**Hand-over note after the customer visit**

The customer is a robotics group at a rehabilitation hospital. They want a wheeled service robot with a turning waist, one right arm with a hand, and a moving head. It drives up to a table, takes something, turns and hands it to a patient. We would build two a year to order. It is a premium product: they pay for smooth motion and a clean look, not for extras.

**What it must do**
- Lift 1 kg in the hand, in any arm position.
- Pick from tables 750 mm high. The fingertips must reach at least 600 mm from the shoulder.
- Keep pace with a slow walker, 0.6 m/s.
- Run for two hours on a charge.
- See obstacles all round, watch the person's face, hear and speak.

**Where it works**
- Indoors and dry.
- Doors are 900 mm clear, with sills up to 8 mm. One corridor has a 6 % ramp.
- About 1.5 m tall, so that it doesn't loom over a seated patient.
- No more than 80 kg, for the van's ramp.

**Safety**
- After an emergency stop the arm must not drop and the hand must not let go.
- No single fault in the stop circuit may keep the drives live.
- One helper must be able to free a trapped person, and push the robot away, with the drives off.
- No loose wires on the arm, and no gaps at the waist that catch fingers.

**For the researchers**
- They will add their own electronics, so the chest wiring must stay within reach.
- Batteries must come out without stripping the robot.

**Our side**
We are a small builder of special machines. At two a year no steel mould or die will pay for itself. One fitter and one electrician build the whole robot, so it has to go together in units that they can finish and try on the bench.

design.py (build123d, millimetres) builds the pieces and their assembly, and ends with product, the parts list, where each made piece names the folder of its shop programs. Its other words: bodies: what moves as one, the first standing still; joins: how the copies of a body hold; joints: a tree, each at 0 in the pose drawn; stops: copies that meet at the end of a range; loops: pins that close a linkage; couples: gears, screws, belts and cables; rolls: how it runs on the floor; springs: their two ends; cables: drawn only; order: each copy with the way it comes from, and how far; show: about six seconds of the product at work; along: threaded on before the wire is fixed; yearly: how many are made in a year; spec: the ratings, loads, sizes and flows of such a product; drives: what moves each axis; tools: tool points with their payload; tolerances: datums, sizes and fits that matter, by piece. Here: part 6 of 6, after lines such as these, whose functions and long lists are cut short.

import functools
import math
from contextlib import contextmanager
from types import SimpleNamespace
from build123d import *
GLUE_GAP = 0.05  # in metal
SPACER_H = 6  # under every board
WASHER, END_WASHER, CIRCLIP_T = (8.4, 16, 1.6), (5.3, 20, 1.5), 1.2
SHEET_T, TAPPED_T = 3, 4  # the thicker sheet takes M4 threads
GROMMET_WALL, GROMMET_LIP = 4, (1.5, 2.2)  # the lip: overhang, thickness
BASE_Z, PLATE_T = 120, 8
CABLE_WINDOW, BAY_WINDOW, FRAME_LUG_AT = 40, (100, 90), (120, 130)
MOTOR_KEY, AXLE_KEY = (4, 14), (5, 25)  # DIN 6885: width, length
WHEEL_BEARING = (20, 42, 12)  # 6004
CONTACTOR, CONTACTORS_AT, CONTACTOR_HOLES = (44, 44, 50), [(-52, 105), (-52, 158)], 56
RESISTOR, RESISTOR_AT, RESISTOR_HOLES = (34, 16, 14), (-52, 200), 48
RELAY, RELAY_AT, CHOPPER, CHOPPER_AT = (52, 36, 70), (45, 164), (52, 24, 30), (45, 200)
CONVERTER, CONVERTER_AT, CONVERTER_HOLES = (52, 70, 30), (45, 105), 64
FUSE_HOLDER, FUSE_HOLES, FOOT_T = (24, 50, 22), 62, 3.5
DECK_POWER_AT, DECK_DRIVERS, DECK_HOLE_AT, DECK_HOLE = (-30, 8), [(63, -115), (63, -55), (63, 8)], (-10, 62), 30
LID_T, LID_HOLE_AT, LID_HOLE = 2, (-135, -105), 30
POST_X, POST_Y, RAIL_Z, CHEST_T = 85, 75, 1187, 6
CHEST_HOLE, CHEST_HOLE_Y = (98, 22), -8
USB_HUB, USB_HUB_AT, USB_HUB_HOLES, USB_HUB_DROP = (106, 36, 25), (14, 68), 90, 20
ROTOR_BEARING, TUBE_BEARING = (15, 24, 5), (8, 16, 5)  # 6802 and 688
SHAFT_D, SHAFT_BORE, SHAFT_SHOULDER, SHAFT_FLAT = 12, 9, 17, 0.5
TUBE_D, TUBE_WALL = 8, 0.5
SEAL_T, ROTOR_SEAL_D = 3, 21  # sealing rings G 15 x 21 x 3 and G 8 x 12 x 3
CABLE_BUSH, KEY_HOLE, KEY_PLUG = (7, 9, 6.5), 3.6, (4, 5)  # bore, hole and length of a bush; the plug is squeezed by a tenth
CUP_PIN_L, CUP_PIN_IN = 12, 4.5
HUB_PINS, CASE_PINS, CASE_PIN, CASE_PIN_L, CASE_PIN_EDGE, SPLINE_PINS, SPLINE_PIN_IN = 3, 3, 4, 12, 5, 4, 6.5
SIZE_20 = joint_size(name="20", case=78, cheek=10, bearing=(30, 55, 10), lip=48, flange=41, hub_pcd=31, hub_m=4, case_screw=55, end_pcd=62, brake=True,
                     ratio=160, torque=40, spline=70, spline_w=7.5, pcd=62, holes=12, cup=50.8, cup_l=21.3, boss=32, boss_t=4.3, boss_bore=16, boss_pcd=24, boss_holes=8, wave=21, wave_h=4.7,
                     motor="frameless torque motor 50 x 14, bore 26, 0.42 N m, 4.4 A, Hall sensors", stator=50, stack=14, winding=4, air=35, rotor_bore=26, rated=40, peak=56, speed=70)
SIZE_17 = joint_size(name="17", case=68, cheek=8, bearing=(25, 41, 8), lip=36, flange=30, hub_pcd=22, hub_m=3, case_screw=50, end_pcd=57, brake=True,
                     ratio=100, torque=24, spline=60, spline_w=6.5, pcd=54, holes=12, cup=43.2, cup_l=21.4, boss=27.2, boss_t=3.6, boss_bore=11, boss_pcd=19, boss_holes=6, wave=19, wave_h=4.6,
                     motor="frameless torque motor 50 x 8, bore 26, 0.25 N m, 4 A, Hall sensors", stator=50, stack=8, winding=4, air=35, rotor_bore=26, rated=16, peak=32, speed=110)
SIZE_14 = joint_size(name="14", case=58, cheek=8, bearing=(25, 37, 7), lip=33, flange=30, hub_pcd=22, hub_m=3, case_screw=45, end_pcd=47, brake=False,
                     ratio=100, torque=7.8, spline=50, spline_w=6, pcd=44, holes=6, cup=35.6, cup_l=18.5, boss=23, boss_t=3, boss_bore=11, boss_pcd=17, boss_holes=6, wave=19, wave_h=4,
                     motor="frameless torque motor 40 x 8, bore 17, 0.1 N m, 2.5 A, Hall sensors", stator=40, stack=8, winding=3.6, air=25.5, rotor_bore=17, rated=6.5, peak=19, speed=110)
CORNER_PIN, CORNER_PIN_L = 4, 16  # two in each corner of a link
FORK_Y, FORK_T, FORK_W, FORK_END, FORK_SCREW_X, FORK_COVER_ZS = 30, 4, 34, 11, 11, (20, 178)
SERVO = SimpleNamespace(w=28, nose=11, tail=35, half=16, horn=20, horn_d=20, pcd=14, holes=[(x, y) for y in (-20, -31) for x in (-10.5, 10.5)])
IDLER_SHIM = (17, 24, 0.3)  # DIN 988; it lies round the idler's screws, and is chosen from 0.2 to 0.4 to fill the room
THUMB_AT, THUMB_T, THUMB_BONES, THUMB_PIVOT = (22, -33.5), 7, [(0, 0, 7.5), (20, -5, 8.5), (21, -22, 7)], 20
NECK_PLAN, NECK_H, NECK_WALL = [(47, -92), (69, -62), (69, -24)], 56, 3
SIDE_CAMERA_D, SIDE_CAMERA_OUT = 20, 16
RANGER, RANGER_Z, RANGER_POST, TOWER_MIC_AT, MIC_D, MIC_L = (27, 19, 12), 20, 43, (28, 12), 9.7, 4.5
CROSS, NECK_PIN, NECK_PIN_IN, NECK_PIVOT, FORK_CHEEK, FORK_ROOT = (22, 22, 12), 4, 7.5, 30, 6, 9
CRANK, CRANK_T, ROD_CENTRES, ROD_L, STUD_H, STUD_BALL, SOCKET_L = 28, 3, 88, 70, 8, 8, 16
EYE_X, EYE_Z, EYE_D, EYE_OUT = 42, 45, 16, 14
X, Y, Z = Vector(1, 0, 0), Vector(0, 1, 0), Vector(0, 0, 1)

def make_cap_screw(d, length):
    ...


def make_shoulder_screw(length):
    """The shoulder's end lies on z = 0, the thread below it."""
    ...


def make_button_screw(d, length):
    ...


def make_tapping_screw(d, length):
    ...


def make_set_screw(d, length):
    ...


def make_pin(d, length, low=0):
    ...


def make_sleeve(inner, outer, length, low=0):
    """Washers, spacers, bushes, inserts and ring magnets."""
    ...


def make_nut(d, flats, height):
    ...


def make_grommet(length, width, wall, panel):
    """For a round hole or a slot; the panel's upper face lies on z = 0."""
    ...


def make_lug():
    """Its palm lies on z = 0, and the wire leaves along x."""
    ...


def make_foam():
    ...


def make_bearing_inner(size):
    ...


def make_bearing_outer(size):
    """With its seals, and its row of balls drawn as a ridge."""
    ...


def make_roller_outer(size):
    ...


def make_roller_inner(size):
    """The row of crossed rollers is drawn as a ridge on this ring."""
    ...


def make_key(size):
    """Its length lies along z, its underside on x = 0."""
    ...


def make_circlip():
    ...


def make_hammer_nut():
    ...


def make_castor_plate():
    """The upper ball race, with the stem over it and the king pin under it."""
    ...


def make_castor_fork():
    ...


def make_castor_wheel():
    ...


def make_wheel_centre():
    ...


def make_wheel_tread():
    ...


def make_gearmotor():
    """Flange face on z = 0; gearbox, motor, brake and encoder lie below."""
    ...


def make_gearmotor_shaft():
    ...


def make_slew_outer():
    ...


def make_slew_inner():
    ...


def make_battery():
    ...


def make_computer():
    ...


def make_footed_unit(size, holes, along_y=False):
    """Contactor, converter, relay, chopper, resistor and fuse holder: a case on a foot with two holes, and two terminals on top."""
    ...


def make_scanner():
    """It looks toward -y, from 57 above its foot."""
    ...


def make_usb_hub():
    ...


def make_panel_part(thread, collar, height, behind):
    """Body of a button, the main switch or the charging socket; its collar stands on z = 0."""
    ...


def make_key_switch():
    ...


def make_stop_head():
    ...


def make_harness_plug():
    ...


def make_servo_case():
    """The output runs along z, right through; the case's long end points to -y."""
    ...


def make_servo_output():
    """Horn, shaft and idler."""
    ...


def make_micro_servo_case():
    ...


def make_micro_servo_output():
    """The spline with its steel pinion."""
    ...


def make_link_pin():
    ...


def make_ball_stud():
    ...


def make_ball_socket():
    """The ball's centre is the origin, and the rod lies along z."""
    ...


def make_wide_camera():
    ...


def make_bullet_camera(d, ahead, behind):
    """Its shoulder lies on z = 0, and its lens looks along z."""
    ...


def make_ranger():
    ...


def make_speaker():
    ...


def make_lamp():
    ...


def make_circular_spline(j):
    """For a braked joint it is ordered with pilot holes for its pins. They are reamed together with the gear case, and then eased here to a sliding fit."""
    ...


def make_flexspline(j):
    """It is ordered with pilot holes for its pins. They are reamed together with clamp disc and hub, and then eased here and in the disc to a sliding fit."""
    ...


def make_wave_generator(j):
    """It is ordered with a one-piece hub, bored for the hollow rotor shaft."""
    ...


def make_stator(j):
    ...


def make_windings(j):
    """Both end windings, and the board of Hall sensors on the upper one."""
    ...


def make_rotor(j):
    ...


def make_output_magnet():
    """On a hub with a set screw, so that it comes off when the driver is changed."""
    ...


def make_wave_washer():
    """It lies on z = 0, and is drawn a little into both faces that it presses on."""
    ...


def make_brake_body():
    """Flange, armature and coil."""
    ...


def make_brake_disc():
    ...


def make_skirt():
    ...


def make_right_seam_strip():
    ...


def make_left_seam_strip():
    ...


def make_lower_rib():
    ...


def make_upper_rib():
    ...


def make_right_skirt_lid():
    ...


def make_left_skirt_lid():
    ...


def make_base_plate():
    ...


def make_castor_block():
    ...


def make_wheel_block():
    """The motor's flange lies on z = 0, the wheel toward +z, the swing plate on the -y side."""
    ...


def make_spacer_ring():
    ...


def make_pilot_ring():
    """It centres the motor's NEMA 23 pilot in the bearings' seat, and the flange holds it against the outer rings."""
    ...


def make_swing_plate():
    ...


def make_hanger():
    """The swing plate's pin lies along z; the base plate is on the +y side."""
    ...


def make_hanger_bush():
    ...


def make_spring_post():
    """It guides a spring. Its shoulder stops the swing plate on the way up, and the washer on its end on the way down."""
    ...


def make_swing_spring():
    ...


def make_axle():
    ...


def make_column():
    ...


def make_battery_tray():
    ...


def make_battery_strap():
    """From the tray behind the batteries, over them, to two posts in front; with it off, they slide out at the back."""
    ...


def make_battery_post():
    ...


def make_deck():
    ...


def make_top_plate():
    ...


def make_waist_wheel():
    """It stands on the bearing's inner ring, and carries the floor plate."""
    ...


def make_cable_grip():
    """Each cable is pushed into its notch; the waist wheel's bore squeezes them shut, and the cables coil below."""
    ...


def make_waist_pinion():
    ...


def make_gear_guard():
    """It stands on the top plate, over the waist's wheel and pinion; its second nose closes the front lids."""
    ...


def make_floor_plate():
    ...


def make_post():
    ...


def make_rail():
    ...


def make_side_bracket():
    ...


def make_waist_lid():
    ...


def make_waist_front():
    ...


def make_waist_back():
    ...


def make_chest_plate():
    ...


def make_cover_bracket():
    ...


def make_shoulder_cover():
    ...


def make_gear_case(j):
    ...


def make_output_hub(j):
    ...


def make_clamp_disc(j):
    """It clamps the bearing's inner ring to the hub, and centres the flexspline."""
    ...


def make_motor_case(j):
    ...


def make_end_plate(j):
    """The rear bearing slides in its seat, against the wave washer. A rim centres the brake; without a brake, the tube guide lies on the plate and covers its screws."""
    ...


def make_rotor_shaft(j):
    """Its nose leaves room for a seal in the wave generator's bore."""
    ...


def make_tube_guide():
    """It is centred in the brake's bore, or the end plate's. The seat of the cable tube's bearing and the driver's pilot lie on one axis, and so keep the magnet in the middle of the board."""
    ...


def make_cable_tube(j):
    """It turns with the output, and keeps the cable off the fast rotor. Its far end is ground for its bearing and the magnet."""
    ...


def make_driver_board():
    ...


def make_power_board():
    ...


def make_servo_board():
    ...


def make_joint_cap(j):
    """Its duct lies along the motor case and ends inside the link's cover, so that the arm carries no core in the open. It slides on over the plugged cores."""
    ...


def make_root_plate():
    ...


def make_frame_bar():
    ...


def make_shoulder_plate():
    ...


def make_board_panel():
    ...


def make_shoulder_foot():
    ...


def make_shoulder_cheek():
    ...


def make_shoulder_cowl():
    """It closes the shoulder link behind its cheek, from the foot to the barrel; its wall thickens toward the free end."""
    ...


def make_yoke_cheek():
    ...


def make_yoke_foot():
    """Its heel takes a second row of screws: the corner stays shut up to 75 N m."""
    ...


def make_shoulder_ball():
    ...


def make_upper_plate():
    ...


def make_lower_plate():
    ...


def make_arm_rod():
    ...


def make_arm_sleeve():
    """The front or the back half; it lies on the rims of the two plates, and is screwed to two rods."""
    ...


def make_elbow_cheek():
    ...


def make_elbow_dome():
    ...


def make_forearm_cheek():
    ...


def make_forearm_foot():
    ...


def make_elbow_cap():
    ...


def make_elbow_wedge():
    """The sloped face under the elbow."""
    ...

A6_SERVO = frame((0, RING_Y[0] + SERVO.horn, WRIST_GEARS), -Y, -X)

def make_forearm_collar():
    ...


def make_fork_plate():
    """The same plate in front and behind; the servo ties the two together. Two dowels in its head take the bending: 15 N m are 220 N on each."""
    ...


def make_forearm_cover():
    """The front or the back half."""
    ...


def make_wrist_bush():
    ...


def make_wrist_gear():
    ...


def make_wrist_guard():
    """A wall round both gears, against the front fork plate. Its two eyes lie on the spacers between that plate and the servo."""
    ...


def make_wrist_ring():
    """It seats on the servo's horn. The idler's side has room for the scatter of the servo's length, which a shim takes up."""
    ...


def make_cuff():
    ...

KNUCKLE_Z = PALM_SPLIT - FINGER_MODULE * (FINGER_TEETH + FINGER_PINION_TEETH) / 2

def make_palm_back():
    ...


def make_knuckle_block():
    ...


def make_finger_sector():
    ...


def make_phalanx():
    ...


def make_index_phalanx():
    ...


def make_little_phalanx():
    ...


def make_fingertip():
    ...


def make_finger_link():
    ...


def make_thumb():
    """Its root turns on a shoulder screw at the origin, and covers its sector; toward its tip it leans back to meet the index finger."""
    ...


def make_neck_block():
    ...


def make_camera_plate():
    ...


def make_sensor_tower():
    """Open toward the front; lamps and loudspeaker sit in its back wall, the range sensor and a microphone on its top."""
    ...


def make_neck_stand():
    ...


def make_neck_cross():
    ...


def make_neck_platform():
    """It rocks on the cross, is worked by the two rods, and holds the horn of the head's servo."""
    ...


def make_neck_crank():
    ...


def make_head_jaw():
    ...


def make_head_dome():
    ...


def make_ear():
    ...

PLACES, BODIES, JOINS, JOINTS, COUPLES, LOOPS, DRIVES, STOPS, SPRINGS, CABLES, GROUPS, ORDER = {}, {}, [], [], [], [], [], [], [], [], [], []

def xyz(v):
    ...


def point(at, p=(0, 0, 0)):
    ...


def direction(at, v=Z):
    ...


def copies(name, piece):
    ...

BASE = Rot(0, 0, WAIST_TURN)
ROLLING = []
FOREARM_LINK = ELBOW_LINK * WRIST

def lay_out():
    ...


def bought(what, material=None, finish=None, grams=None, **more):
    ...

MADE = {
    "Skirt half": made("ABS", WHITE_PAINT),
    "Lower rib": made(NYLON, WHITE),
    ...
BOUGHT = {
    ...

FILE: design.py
    "Cap screw M3x14": bought("ISO4762 M3x14"),
    "Cap screw M3x18": bought("ISO4762 M3x18"),
    "Cap screw M3x25": bought("ISO4762 M3x25"),
    "Cap screw M3x35": bought("ISO4762 M3x35"),
    "Cap screw M3x45": bought("ISO4762 M3x45"),
    "Cap screw M3x50": bought("ISO4762 M3x50"),
    "Cap screw M3x55": bought("ISO4762 M3x55"),
    "Cap screw M4x8": bought("ISO4762 M4x8"),
    "Cap screw M4x10": bought("ISO4762 M4x10"),
    "Cap screw M4x12": bought("ISO4762 M4x12"),
    "Cap screw M4x16": bought("ISO4762 M4x16"),
    "Cap screw M5x8": bought("ISO4762 M5x8"),
    "Cap screw M5x12": bought("ISO4762 M5x12"),
    "Cap screw M5x16": bought("ISO4762 M5x16"),
    "Cap screw M5x20": bought("ISO4762 M5x20"),
    "Cap screw M5x60": bought("ISO4762 M5x60"),
    "Cap screw M6x10": bought("ISO4762 M6x10"),
    "Cap screw M6x12": bought("ISO4762 M6x12"),
    "Cap screw M6x16": bought("ISO4762 M6x16"),
    "Cap screw M6x20": bought("ISO4762 M6x20"),
    "Cap screw M8x25": bought("ISO4762 M8x25"),
    "Cap screw M8x55": bought("ISO4762 M8x55"),
    "Dowel 3x8": bought("hardened dowel pin 3 m6 x 8, steel, ISO 8734", "hardened steel, 60 HRC", "ground steel", 0.44),
    "Dowel 3x10": bought("ISO2338 3x10"),
    "Dowel 3x12": bought("ISO2338 3x12"),
    "Dowel 3x16": bought("ISO2338 3x16"),
    "Dowel 3x50": bought("ISO2338 3x50"),
    "Dowel 3x70": bought("ISO2338 3x70"),
    "Dowel 4x12": bought("ISO2338 4x12"),
    "Dowel 4x14": bought("ISO2338 4x14"),
    "Dowel 4x16": bought("ISO2338 4x16"),
    "Dowel 6x10": bought("ISO2338 6x10"),
    "Dowel 6x16": bought("ISO2338 6x16"),
    "Dowel 6x24": bought("ISO2338 6x24"),
    "Set screw M2x3": bought("ISO4026 M2x3"),
    "Set screw M3x4": bought("ISO4026 M3x4"),
    "Tapping screw 2.2x6.5": bought("TAPPING 2.2x6.5"),
    "Tapping screw 2.2x13": bought("TAPPING 2.2x13"),
    "Tapping screw 2.9x9.5": bought("TAPPING 2.9x9.5"),
    "Tapping screw 2.9x13": bought("TAPPING 2.9x13"),
    "Tapping screw 2.9x16": bought("TAPPING 2.9x16"),
}

# Hub and clamp disc are reamed for their pins while they are screwed together on their flexspline, and a braked joint's gear case through its circular spline.
# Each set is numbered, and stays together.
REAMED_TOGETHER = [[f"Output hub {j.name}", f"Clamp disc {j.name}"] for j in (SIZE_20, SIZE_17, SIZE_14)]

lay_out()

if __name__ == "__main__":
    assembly = Compound(children=[
        *copies("Skirt half", make_skirt()),  # Skirt half
        *copies("Lower rib", make_lower_rib()),  # Lower rib
        *copies("Upper rib", make_upper_rib()),  # Upper rib
        *copies("Right skirt lid", make_right_skirt_lid()),  # Right skirt lid
        *copies("Left skirt lid", make_left_skirt_lid()),  # Left skirt lid
        *copies("Right seam strip", make_right_seam_strip()),  # Right seam strip
        *copies("Left seam strip", make_left_seam_strip()),  # Left seam strip
        *copies("Base plate", make_base_plate()),  # Base plate
        *copies("Castor block", make_castor_block()),  # Castor block
        *copies("Swing plate", make_swing_plate()),  # Swing plate
        *copies("Hanger", make_hanger()),  # Hanger
        *copies("Hanger bush", make_hanger_bush()),  # Hanger bush
        *copies("Spring post", make_spring_post()),  # Spring post
        *copies("Swing spring", make_swing_spring()),  # Swing spring
        *copies("Wheel block", make_wheel_block()),  # Wheel block
        *copies("Spacer ring", make_spacer_ring()),  # Spacer ring
        *copies("Pilot ring", make_pilot_ring()),  # Pilot ring
        *copies("Axle", make_axle()),  # Axle
        *copies("Column", make_column()),  # Column
        *copies("Battery tray", make_battery_tray()),  # Battery tray
        *copies("Battery strap", make_battery_strap()),  # Battery strap
        *copies("Battery post", make_battery_post()),  # Battery post
        *copies("Deck", make_deck()),  # Deck
        *copies("Top plate", make_top_plate()),  # Top plate
        *copies("Waist wheel", make_waist_wheel()),  # Waist wheel
        *copies("Waist pinion", make_waist_pinion()),  # Waist pinion
        *copies("Cable grip", make_cable_grip()),  # Cable grip
        *copies("Gear guard", make_gear_guard()),  # Gear guard
        *copies("Floor plate", make_floor_plate()),  # Floor plate
        *copies("Post", make_post()),  # Post
        *copies("Rail", make_rail()),  # Rail
        *copies("Side bracket", make_side_bracket()),  # Side bracket
        *copies("Waist lid", make_waist_lid()),  # Waist lid
        *copies("Waist front cover", make_waist_front()),  # Waist front cover
        *copies("Waist back cover", make_waist_back()),  # Waist back cover
        *copies("Chest plate", make_chest_plate()),  # Chest plate
        *copies("Cover bracket", make_cover_bracket()),  # Cover bracket
        *copies("Shoulder cover", make_shoulder_cover()),  # Shoulder cover
        *copies("Gear case 20", make_gear_case(SIZE_20)),  # Gear case 20
        *copies("Output hub 20", make_output_hub(SIZE_20)),  # Output hub 20
        *copies("Clamp disc 20", make_clamp_disc(SIZE_20)),  # Clamp disc 20
        *copies("Motor case 20", make_motor_case(SIZE_20)),  # Motor case 20
        *copies("End plate 20", make_end_plate(SIZE_20)),  # End plate 20
        *copies("Rotor shaft 20", make_rotor_shaft(SIZE_20)),  # Rotor shaft 20
        *copies("Cable tube 20", make_cable_tube(SIZE_20)),  # Cable tube 20
        *copies("Joint cap 20", make_joint_cap(SIZE_20)),  # Joint cap 20
        *copies("Gear case 17", make_gear_case(SIZE_17)),  # Gear case 17
        *copies("Output hub 17", make_output_hub(SIZE_17)),  # Output hub 17
        *copies("Clamp disc 17", make_clamp_disc(SIZE_17)),  # Clamp disc 17
        *copies("Motor case 17", make_motor_case(SIZE_17)),  # Motor case 17
        *copies("End plate 17", make_end_plate(SIZE_17)),  # End plate 17
        *copies("Rotor shaft 17", make_rotor_shaft(SIZE_17)),  # Rotor shaft 17
        *copies("Cable tube 17", make_cable_tube(SIZE_17)),  # Cable tube 17
        *copies("Joint cap 17", make_joint_cap(SIZE_17)),  # Joint cap 17
        *copies("Gear case 14", make_gear_case(SIZE_14)),  # Gear case 14
        *copies("Output hub 14", make_output_hub(SIZE_14)),  # Output hub 14
        *copies("Clamp disc 14", make_clamp_disc(SIZE_14)),  # Clamp disc 14
        *copies("Motor case 14", make_motor_case(SIZE_14)),  # Motor case 14
        *copies("End plate 14", make_end_plate(SIZE_14)),  # End plate 14
        *copies("Rotor shaft 14", make_rotor_shaft(SIZE_14)),  # Rotor shaft 14
        *copies("Cable tube 14", make_cable_tube(SIZE_14)),  # Cable tube 14
        *copies("Tube guide", make_tube_guide()),  # Tube guide
        *copies("Driver board", make_driver_board()),  # Driver board
        *copies("Power board", make_power_board()),  # Power board
        *copies("Servo board", make_servo_board()),  # Servo board
        *copies("Root plate", make_root_plate()),  # Root plate
        *copies("Frame bar", make_frame_bar()),  # Frame bar
        *copies("Shoulder plate", make_shoulder_plate()),  # Shoulder plate
        *copies("Board panel", make_board_panel()),  # Board panel
        *copies("Shoulder foot", make_shoulder_foot()),  # Shoulder foot
        *copies("Shoulder cheek", make_shoulder_cheek()),  # Shoulder cheek
        *copies("Yoke cheek", make_yoke_cheek()),  # Yoke cheek
        *copies("Yoke foot", make_yoke_foot()),  # Yoke foot
        *copies("Upper arm plate", make_upper_plate()),  # Upper arm plate
        *copies("Lower arm plate", make_lower_plate()),  # Lower arm plate
        *copies("Elbow cheek", make_elbow_cheek()),  # Elbow cheek
        *copies("Forearm cheek", make_forearm_cheek()),  # Forearm cheek
        *copies("Forearm foot", make_forearm_foot()),  # Forearm foot
        *copies("Forearm collar", make_forearm_collar()),  # Forearm collar
        *copies("Fork plate", make_fork_plate()),  # Fork plate
        *copies("Shoulder cowl", make_shoulder_cowl()),  # Shoulder cowl
        *copies("Shoulder ball", make_shoulder_ball()),  # Shoulder ball
        *copies("Arm sleeve", make_arm_sleeve()),  # Arm sleeve
        *copies("Elbow dome", make_elbow_dome()),  # Elbow dome
        *copies("Elbow cap", make_elbow_cap()),  # Elbow cap
        *copies("Elbow wedge", make_elbow_wedge()),  # Elbow wedge
        *copies("Forearm cover", make_forearm_cover()),  # Forearm cover
        *copies("Wrist guard", make_wrist_guard()),  # Wrist guard
        *copies("Cuff", make_cuff()),  # Cuff
        *copies("Arm rod", make_arm_rod()),  # Arm rod
        *copies("Wrist bush", make_wrist_bush()),  # Wrist bush
        *copies("Wrist gear", make_wrist_gear()),  # Wrist gear
        *copies("Wrist ring", make_wrist_ring()),  # Wrist ring
        *copies("Camera plate", make_camera_plate()),  # Camera plate
        *copies("Neck cross", make_neck_cross()),  # Neck cross
        *copies("Neck crank", make_neck_crank()),  # Neck crank
        *copies("Finger link", make_finger_link()),  # Finger link
        *copies("Finger sector", make_finger_sector()),  # Finger sector
        *copies("Phalanx", make_phalanx()),  # Phalanx
        *copies("Index phalanx", make_index_phalanx()),  # Index phalanx
        *copies("Little phalanx", make_little_phalanx()),  # Little phalanx
        *copies("Fingertip", make_fingertip()),  # Fingertip
        *copies("Thumb", make_thumb()),  # Thumb
        *copies("Palm back", make_palm_back()),  # Palm back
        *copies("Knuckle block", make_knuckle_block()),  # Knuckle block
        *copies("Neck block", make_neck_block()),  # Neck block
        *copies("Sensor tower", make_sensor_tower()),  # Sensor tower
        *copies("Neck stand", make_neck_stand()),  # Neck stand
        *copies("Neck platform", make_neck_platform()),  # Neck platform
        *copies("Head jaw", make_head_jaw()),  # Head jaw
        *copies("Head dome", make_head_dome()),  # Head dome
        *copies("Ear", make_ear()),  # Ear
        *copies("Gearmotor", make_gearmotor()),  # Gearmotor
        *copies("Gearmotor shaft", make_gearmotor_shaft()),  # Gearmotor shaft
        *copies("Motor key", make_key(MOTOR_KEY)),  # Motor key
        *copies("Axle key", make_key(AXLE_KEY)),  # Axle key
        *copies("Wheel bearing outer ring", make_bearing_outer(WHEEL_BEARING)),  # Wheel bearing outer ring
        *copies("Wheel bearing inner ring", make_bearing_inner(WHEEL_BEARING)),  # Wheel bearing inner ring
        *copies("Circlip", make_circlip()),  # Circlip
        *copies("Wheel centre", make_wheel_centre()),  # Wheel centre
        *copies("Wheel tread", make_wheel_tread()),  # Wheel tread
        *copies("End washer", make_sleeve(*END_WASHER)),  # End washer
        *copies("Castor plate", make_castor_plate()),  # Castor plate
        *copies("Castor fork", make_castor_fork()),  # Castor fork
        *copies("Castor wheel", make_castor_wheel()),  # Castor wheel
        *copies("Battery", make_battery()),  # Battery
        *copies("Fuse holder", make_footed_unit(FUSE_HOLDER, FUSE_HOLES, True)),  # Fuse holder
        *copies("Contactor", make_footed_unit(CONTACTOR, CONTACTOR_HOLES)),  # Contactor
        *copies("Precharge resistor", make_footed_unit(RESISTOR, RESISTOR_HOLES)),  # Precharge resistor
        *copies("Safety relay", make_footed_unit(RELAY, CONVERTER_HOLES)),  # Safety relay
        *copies("Brake chopper", make_footed_unit(CHOPPER, CONVERTER_HOLES)),  # Brake chopper
        *copies("Converter", make_footed_unit(CONVERTER, CONVERTER_HOLES)),  # Converter
        *copies("Computer", make_computer()),  # Computer
        *copies("Laser scanner", make_scanner()),  # Laser scanner
        *copies("Hammer nut", make_hammer_nut()),  # Hammer nut
        *copies("Waist bearing outer ring", make_slew_outer()),  # Waist bearing outer ring
        *copies("Waist bearing inner ring", make_slew_inner()),  # Waist bearing inner ring
        *copies("Insert M4", make_sleeve(4, 5, 8, -8)),  # Insert M4
        *copies("Insert M3", make_sleeve(3, 4, 4, -4)),  # Insert M3
        *copies("Washer M8", make_sleeve(*WASHER)),  # Washer M8
        *copies("Nut M3", make_nut(3, 5.5, 2.4)),  # Nut M3
        *copies("Ring terminal", make_lug()),  # Ring terminal
        *copies("Battery foam", make_foam()),  # Battery foam
        *copies("Plate grommet", make_grommet(CABLE_WINDOW, CABLE_WINDOW, GROMMET_WALL, PLATE_T)),  # Plate grommet
        *copies("Deck grommet", make_grommet(DECK_HOLE, DECK_HOLE, GROMMET_WALL, TAPPED_T)),  # Deck grommet
        *copies("Lid grommet", make_grommet(LID_HOLE, LID_HOLE, GROMMET_WALL, LID_T)),  # Lid grommet
        *copies("Slot grommet", make_grommet(*CHEST_HOLE, GROMMET_WALL / 2, CHEST_T)),  # Slot grommet
        *copies("Board spacer", make_sleeve(3.2, 6, SPACER_H)),  # Board spacer
        *copies("Hub spacer", make_sleeve(3.2, 6, USB_HUB_DROP)),  # Hub spacer
        *copies("Servo spacer", make_sleeve(2.7, 5, FORK_Y - A6_SERVO.position.Y - SERVO.half)),  # Servo spacer
        *copies("Fork spacer", make_sleeve(2.7, 5, FORK_Y + A6_SERVO.position.Y - SERVO.half)),  # Fork spacer
        *copies("Idler shim", make_sleeve(*IDLER_SHIM)),  # Idler shim
        *copies("Cable bush", make_sleeve(CABLE_BUSH[0], CABLE_BUSH[1] - GLUE_GAP, CABLE_BUSH[2], -CABLE_BUSH[2])),  # Cable bush
        *copies("Grease plug", make_pin(*KEY_PLUG, -KEY_PLUG[1])),  # Grease plug
        *copies("Link pin", make_link_pin()),  # Link pin
        *copies("Shoulder screw 4x20", make_shoulder_screw(THUMB_PIVOT)),  # Shoulder screw 4x20
        *copies("Shoulder screw 4x30", make_shoulder_screw(NECK_PIVOT)),  # Shoulder screw 4x30
        *copies("USB hub", make_usb_hub()),  # USB hub
        *copies("Stop button", make_panel_part(22, 30, 11, 45)),  # Stop button
        *copies("Stop button head", make_stop_head()),  # Stop button head
        *copies("Stop button nut", make_nut(22, 27, 4)),  # Stop button nut
        *copies("Main switch", make_panel_part(22, 25, 3, 40)),  # Main switch
        *copies("Main switch nut", make_nut(22, 27, 4)),  # Main switch nut
        *copies("Push button", make_panel_part(19, 22, 3, 32)),  # Push button
        *copies("Push button nut", make_nut(19, 24, 4)),  # Push button nut
        *copies("Key switch", make_key_switch()),  # Key switch
        *copies("Key switch nut", make_nut(22, 27, 4)),  # Key switch nut
        *copies("Charging socket", make_panel_part(16, 19, 6, 20)),  # Charging socket
        *copies("Charging socket nut", make_nut(16, 21, 4)),  # Charging socket nut
        *copies("Rotor bearing outer ring", make_bearing_outer(ROTOR_BEARING)),  # Rotor bearing outer ring
        *copies("Rotor bearing inner ring", make_bearing_inner(ROTOR_BEARING)),  # Rotor bearing inner ring
        *copies("Tube bearing outer ring", make_bearing_outer(TUBE_BEARING)),  # Tube bearing outer ring
        *copies("Tube bearing inner ring", make_bearing_inner(TUBE_BEARING)),  # Tube bearing inner ring
        *copies("Wave washer", make_wave_washer()),  # Wave washer
        *copies("Brake", make_brake_body()),  # Brake
        *copies("Brake disc", make_brake_disc()),  # Brake disc
        *copies("Rotor seal", make_sleeve(ROTOR_BEARING[0], ROTOR_SEAL_D, SEAL_T)),  # Rotor seal
        *copies("Tube seal", make_sleeve(TUBE_D, SHAFT_D, SEAL_T)),  # Tube seal
        *copies("Output magnet", make_output_magnet()),  # Output magnet
        *copies("Circular spline 20", make_circular_spline(SIZE_20)),  # Circular spline 20
        *copies("Flexspline 20", make_flexspline(SIZE_20)),  # Flexspline 20
        *copies("Wave generator 20", make_wave_generator(SIZE_20)),  # Wave generator 20
        *copies("Stator 20", make_stator(SIZE_20)),  # Stator 20
        *copies("Windings 20", make_windings(SIZE_20)),  # Windings 20
        *copies("Rotor 20", make_rotor(SIZE_20)),  # Rotor 20
        *copies("Output bearing 20 outer ring", make_roller_outer(SIZE_20.bearing)),  # Output bearing 20 outer ring
        *copies("Output bearing 20 inner ring", make_roller_inner(SIZE_20.bearing)),  # Output bearing 20 inner ring
        *copies("Circular spline 17", make_circular_spline(SIZE_17)),  # Circular spline 17
        *copies("Flexspline 17", make_flexspline(SIZE_17)),  # Flexspline 17
        *copies("Wave generator 17", make_wave_generator(SIZE_17)),  # Wave generator 17
        *copies("Stator 17", make_stator(SIZE_17)),  # Stator 17
        *copies("Windings 17", make_windings(SIZE_17)),  # Windings 17
        *copies("Rotor 17", make_rotor(SIZE_17)),  # Rotor 17
        *copies("Output bearing 17 outer ring", make_roller_outer(SIZE_17.bearing)),  # Output bearing 17 outer ring
        *copies("Output bearing 17 inner ring", make_roller_inner(SIZE_17.bearing)),  # Output bearing 17 inner ring
        *copies("Circular spline 14", make_circular_spline(SIZE_14)),  # Circular spline 14
        *copies("Flexspline 14", make_flexspline(SIZE_14)),  # Flexspline 14
        *copies("Wave generator 14", make_wave_generator(SIZE_14)),  # Wave generator 14
        *copies("Stator 14", make_stator(SIZE_14)),  # Stator 14
        *copies("Windings 14", make_windings(SIZE_14)),  # Windings 14
        *copies("Rotor 14", make_rotor(SIZE_14)),  # Rotor 14
        *copies("Output bearing 14 outer ring", make_roller_outer(SIZE_14.bearing)),  # Output bearing 14 outer ring
        *copies("Output bearing 14 inner ring", make_roller_inner(SIZE_14.bearing)),  # Output bearing 14 inner ring
        *copies("Bus servo", make_servo_case()),  # Bus servo
        *copies("Bus servo horn", make_servo_output()),  # Bus servo horn
        *copies("Micro servo", make_micro_servo_case()),  # Micro servo
        *copies("Micro servo pinion", make_micro_servo_output()),  # Micro servo pinion
        *copies("Ball stud", make_ball_stud()),  # Ball stud
        *copies("Ball socket", make_ball_socket()),  # Ball socket
        *copies("Neck rod", make_pin(3, ROD_L, -ROD_L)),  # Neck rod
        *copies("Wide camera", make_wide_camera()),  # Wide camera
        *copies("Side camera", make_bullet_camera(SIDE_CAMERA_D, NECK_WALL + SIDE_CAMERA_OUT, 6)),  # Side camera
        *copies("Eye camera", make_bullet_camera(EYE_D, EYE_OUT, 12)),  # Eye camera
        *copies("Range sensor", make_ranger()),  # Range sensor
        *copies("Microphone", make_pin(MIC_D, MIC_L)),  # Microphone
        *copies("Loudspeaker", make_speaker()),  # Loudspeaker
        *copies("Lamp", make_lamp()),  # Lamp
        *copies("Harness plug", make_harness_plug()),  # Harness plug
        *copies("Button screw M3x6", make_button_screw(3, 6)),  # Button screw M3x6
        *copies("Button screw M3x8", make_button_screw(3, 8)),  # Button screw M3x8
        *copies("Button screw M3x10", make_button_screw(3, 10)),  # Button screw M3x10
        *copies("Button screw M3x12", make_button_screw(3, 12)),  # Button screw M3x12
        *copies("Button screw M4x6", make_button_screw(4, 6)),  # Button screw M4x6
        *copies("Button screw M4x8", make_button_screw(4, 8)),  # Button screw M4x8
        *copies("Button screw M4x10", make_button_screw(4, 10)),  # Button screw M4x10
        *copies("Cap screw M2.5x6", make_cap_screw(2.5, 6)),  # Cap screw M2.5x6
        *copies("Cap screw M2.5x8", make_cap_screw(2.5, 8)),  # Cap screw M2.5x8
        *copies("Cap screw M2.5x10", make_cap_screw(2.5, 10)),  # Cap screw M2.5x10
        *copies("Cap screw M2.5x12", make_cap_screw(2.5, 12)),  # Cap screw M2.5x12
        *copies("Cap screw M2.5x20", make_cap_screw(2.5, 20)),  # Cap screw M2.5x20
        *copies("Cap screw M2.5x25", make_cap_screw(2.5, 25)),  # Cap screw M2.5x25
        *copies("Cap screw M3x8", make_cap_screw(3, 8)),  # Cap screw M3x8
        *copies("Cap screw M3x10", make_cap_screw(3, 10)),  # Cap screw M3x10
        *copies("Cap screw M3x12", make_cap_screw(3, 12)),  # Cap screw M3x12
        *copies("Cap screw M3x14", make_cap_screw(3, 14)),  # Cap screw M3x14
        *copies("Cap screw M3x18", make_cap_screw(3, 18)),  # Cap screw M3x18
        *copies("Cap screw M3x25", make_cap_screw(3, 25)),  # Cap screw M3x25
        *copies("Cap screw M3x35", make_cap_screw(3, 35)),  # Cap screw M3x35
        *copies("Cap screw M3x45", make_cap_screw(3, 45)),  # Cap screw M3x45
        *copies("Cap screw M3x50", make_cap_screw(3, 50)),  # Cap screw M3x50
        *copies("Cap screw M3x55", make_cap_screw(3, 55)),  # Cap screw M3x55
        *copies("Cap screw M4x8", make_cap_screw(4, 8)),  # Cap screw M4x8
        *copies("Cap screw M4x10", make_cap_screw(4, 10)),  # Cap screw M4x10
        *copies("Cap screw M4x12", make_cap_screw(4, 12)),  # Cap screw M4x12
        *copies("Cap screw M4x16", make_cap_screw(4, 16)),  # Cap screw M4x16
        *copies("Cap screw M5x8", make_cap_screw(5, 8)),  # Cap screw M5x8
        *copies("Cap screw M5x12", make_cap_screw(5, 12)),  # Cap screw M5x12
        *copies("Cap screw M5x16", make_cap_screw(5, 16)),  # Cap screw M5x16
        *copies("Cap screw M5x20", make_cap_screw(5, 20)),  # Cap screw M5x20
        *copies("Cap screw M5x60", make_cap_screw(5, 60)),  # Cap screw M5x60
        *copies("Cap screw M6x10", make_cap_screw(6, 10)),  # Cap screw M6x10
        *copies("Cap screw M6x12", make_cap_screw(6, 12)),  # Cap screw M6x12
        *copies("Cap screw M6x16", make_cap_screw(6, 16)),  # Cap screw M6x16
        *copies("Cap screw M6x20", make_cap_screw(6, 20)),  # Cap screw M6x20
        *copies("Cap screw M8x25", make_cap_screw(8, 25)),  # Cap screw M8x25
        *copies("Cap screw M8x55", make_cap_screw(8, 55)),  # Cap screw M8x55
        *copies("Dowel 3x8", make_pin(3, 8)),  # Dowel 3x8
        *copies("Dowel 3x10", make_pin(3, 10)),  # Dowel 3x10
        *copies("Dowel 3x12", make_pin(3, CUP_PIN_L)),  # Dowel 3x12
        *copies("Dowel 3x16", make_pin(3, 16)),  # Dowel 3x16
        *copies("Dowel 3x50", make_pin(3, 50)),  # Dowel 3x50
        *copies("Dowel 3x70", make_pin(3, 70)),  # Dowel 3x70
        *copies("Dowel 4x12", make_pin(CASE_PIN, CASE_PIN_L)),  # Dowel 4x12
        *copies("Dowel 4x14", make_pin(4, 14)),  # Dowel 4x14
        *copies("Dowel 4x16", make_pin(CORNER_PIN, CORNER_PIN_L)),  # Dowel 4x16
        *copies("Dowel 6x10", make_pin(6, 10)),  # Dowel 6x10
        *copies("Dowel 6x16", make_pin(6, 16)),  # Dowel 6x16
        *copies("Dowel 6x24", make_pin(6, 24)),  # Dowel 6x24
        *copies("Set screw M2x3", make_set_screw(2, 3)),  # Set screw M2x3
        *copies("Set screw M3x4", make_set_screw(3, 4)),  # Set screw M3x4
        *copies("Tapping screw 2.2x6.5", make_tapping_screw(2.2, 6.5)),  # Tapping screw 2.2x6.5

        *copies("Tapping screw 2.2x13", make_tapping_screw(2.2, 13)),  # Tapping screw 2.2x13
        *copies("Tapping screw 2.9x9.5", make_tapping_screw(2.9, 9.5)),  # Tapping screw 2.9x9.5
        *copies("Tapping screw 2.9x13", make_tapping_screw(2.9, 13)),  # Tapping screw 2.9x13
        *copies("Tapping screw 2.9x16", make_tapping_screw(2.9, 16)),  # Tapping screw 2.9x16
    ])

SHOW_SECONDS = (1.5, 1.5, 0.8, 1.5, 1.1)
SHOW = {
    "roll": (300, 300, 300, 300, 300),
    "waist": (0, -20, -20, 30, 30),
    "shoulder pitch": (0, -30, -30, -35, -65),
    "shoulder roll": (8, 15, 15, 30, 15),
    "arm twist": (-90, -90, -90, -60, -80),
    "elbow": (15, 55, 55, 95, 25),
    "forearm twist": (0, 85, 85, 20, 85),
    "wrist bend": (0, -20, -20, 25, 0),
    "wrist side bend": (0, 10, 10, 20, 0),
    "index finger": (0, 0, 28, 28, 0),
    "three fingers": (-50, -50, -15, -15, -50),
    "thumb": (20, 20, 0, 0, 20),
    "head pitch": (8, 28, 28, 5, 8),
    "head roll": (14, 14, 14, 22, 14),
    "head pan": (-12, -35, -35, 10, -40),
}

# Supply rails
#   battery, 24 V 20 Ah, 29.4 V on charge: two blocks in series, fuse 30 A, battery leads to the deck's power board; the charging socket comes in over 7.5 A. The minus pole is tied to the base plate.
#   controls, 24 V 7.5 A: fuse and main switch (16 A); from there the converter, the safety relay and the hand's rail. The precharge branches off ahead of the switch, over 2 A.
#   hand, 24 V 3 A: it stays on at a stop, so that the fingers keep their grip and the wrist its place (1.5 A with the full load).
#   drives, 24 V 30 A: over two contactors in a row; the chopper holds it under 31 V. Each branch has its fuse, the RS-485 pair, the hand's rail and its board's release:
#     on the deck 7.5 A for each wheel and for the waist, 15 A for the chopper and 20 A for the trunk; at the shoulder 15 A for the arm and 7.5 A for the neck. The shoulder's board leaves its other sockets empty.
#   12 V 8 A: converter, to the computer (3.3 A) and up the trunk to the hub. 5 V: the USB sockets of both. 7.4 V 3 A: on each servo board, from the hand's rail. 3.3 V: on each driver and servo board.
# Stop
#   Each contact of the stop button has its own channel of the safety relay. The relay tells the computer, which brakes on a ramp; after 0.5 s it drops both contactors, and every brake falls in.
#   It closes again only on the reset button, and only if both mirror contacts are shut. The rail then fills over the precharge resistor (5.8 A at most), and the coils (0.16 A each) pull in from the rail.
#   If the rail is shorted, 4.7 A or more open the precharge's 2 A fuse in about a second, within the resistor's short-time rating.
# Releases
#   Two key switches with different keys open brakes from the hand's rail, each only while it is held, and each on its own power board; the trunk doesn't join them.
#   The one on the back frees the wheels and the waist (0.75 A), and the arm stays braked. The one in the waist's lid, beside the shoulder, frees the arm (1 A), which the other hand holds.
# Drivers and inputs
#   wheels and waist: three driver boards on the deck (8 A peak); each gear motor has a cable for its phases, its Hall sensors and its brake, and one from its multi-turn encoder to the bus.
#   arm: the trunk feeds the shoulder's power board; from there eight cores run through the cable tubes from driver to driver (pitch, roll, twist, elbow, forearm twist).
#     Each driver has leads to its motor (8 A peak), Hall sensors and brake (0.25 A; the forearm twist has none). It commutates by the Hall sensors, and reads the output's magnet with its own sensor.
#   wrist and hand: the forearm's servo board, linked to the hand's rail; the two bus servos in a row (1 A each at a stall), the three micro servos on its ports (0.9 A each at 7.4 V).
#   neck: the servo board on the chest plate, linked to the drives' rail; the three bus servos in a row behind 3 A, the range sensor on a port, and the lamps on the supply pins of two more, so that they are lit while the robot is on.
#   computer: RS-485 to the deck's power board; the three scanners, wide camera, eye cameras and loudspeaker direct; side cameras and microphones over the hub.
product = {
    "name": "Wheeled service robot with one arm",
    "yearly": 2,
    "pieces": {**{name: {"folder": name.lower().replace(" ", "_"), **entry} for name, entry in MADE.items()}, **BOUGHT},
    "bodies": BODIES,
    "joins": JOINS,
    "joints": JOINTS,
    "loops": LOOPS,
    "couples": COUPLES,
    "drives": DRIVES,
    "stops": STOPS,
    "springs": SPRINGS,
    # With 1 kg in the hand, at any turn of the waist, it stands on a slope of 14 degrees with the arm hanging, of 12 with it stretched ahead, and of 10 with it level to the side.
    # On a level floor the front castor then still carries 76, 55 and 30 N after reversing, and 50 N more after driving forward.
    "rolls": {"along": xyz(direction(BASE, -Y)), "wheels": ROLLING},
    "tools": [{"on": "Knuckle block-1", "at": xyz(point(FOREARM_LINK, (8, 0, KNUCKLE_Z - 20))), "payload_kg": 1}],
    "tolerances": {"together": REAMED_TOGETHER},
    "cables": CABLES,
    "order": GROUPS + ORDER,
    "show": [{"move": {axis: values[k] for axis, values in SHOW.items()}, "seconds": seconds} for k, seconds in enumerate(SHOW_SECONDS)],
    "spec": {"grams": 60000, "volts": 24, "size": [None, None, 1500]},
}
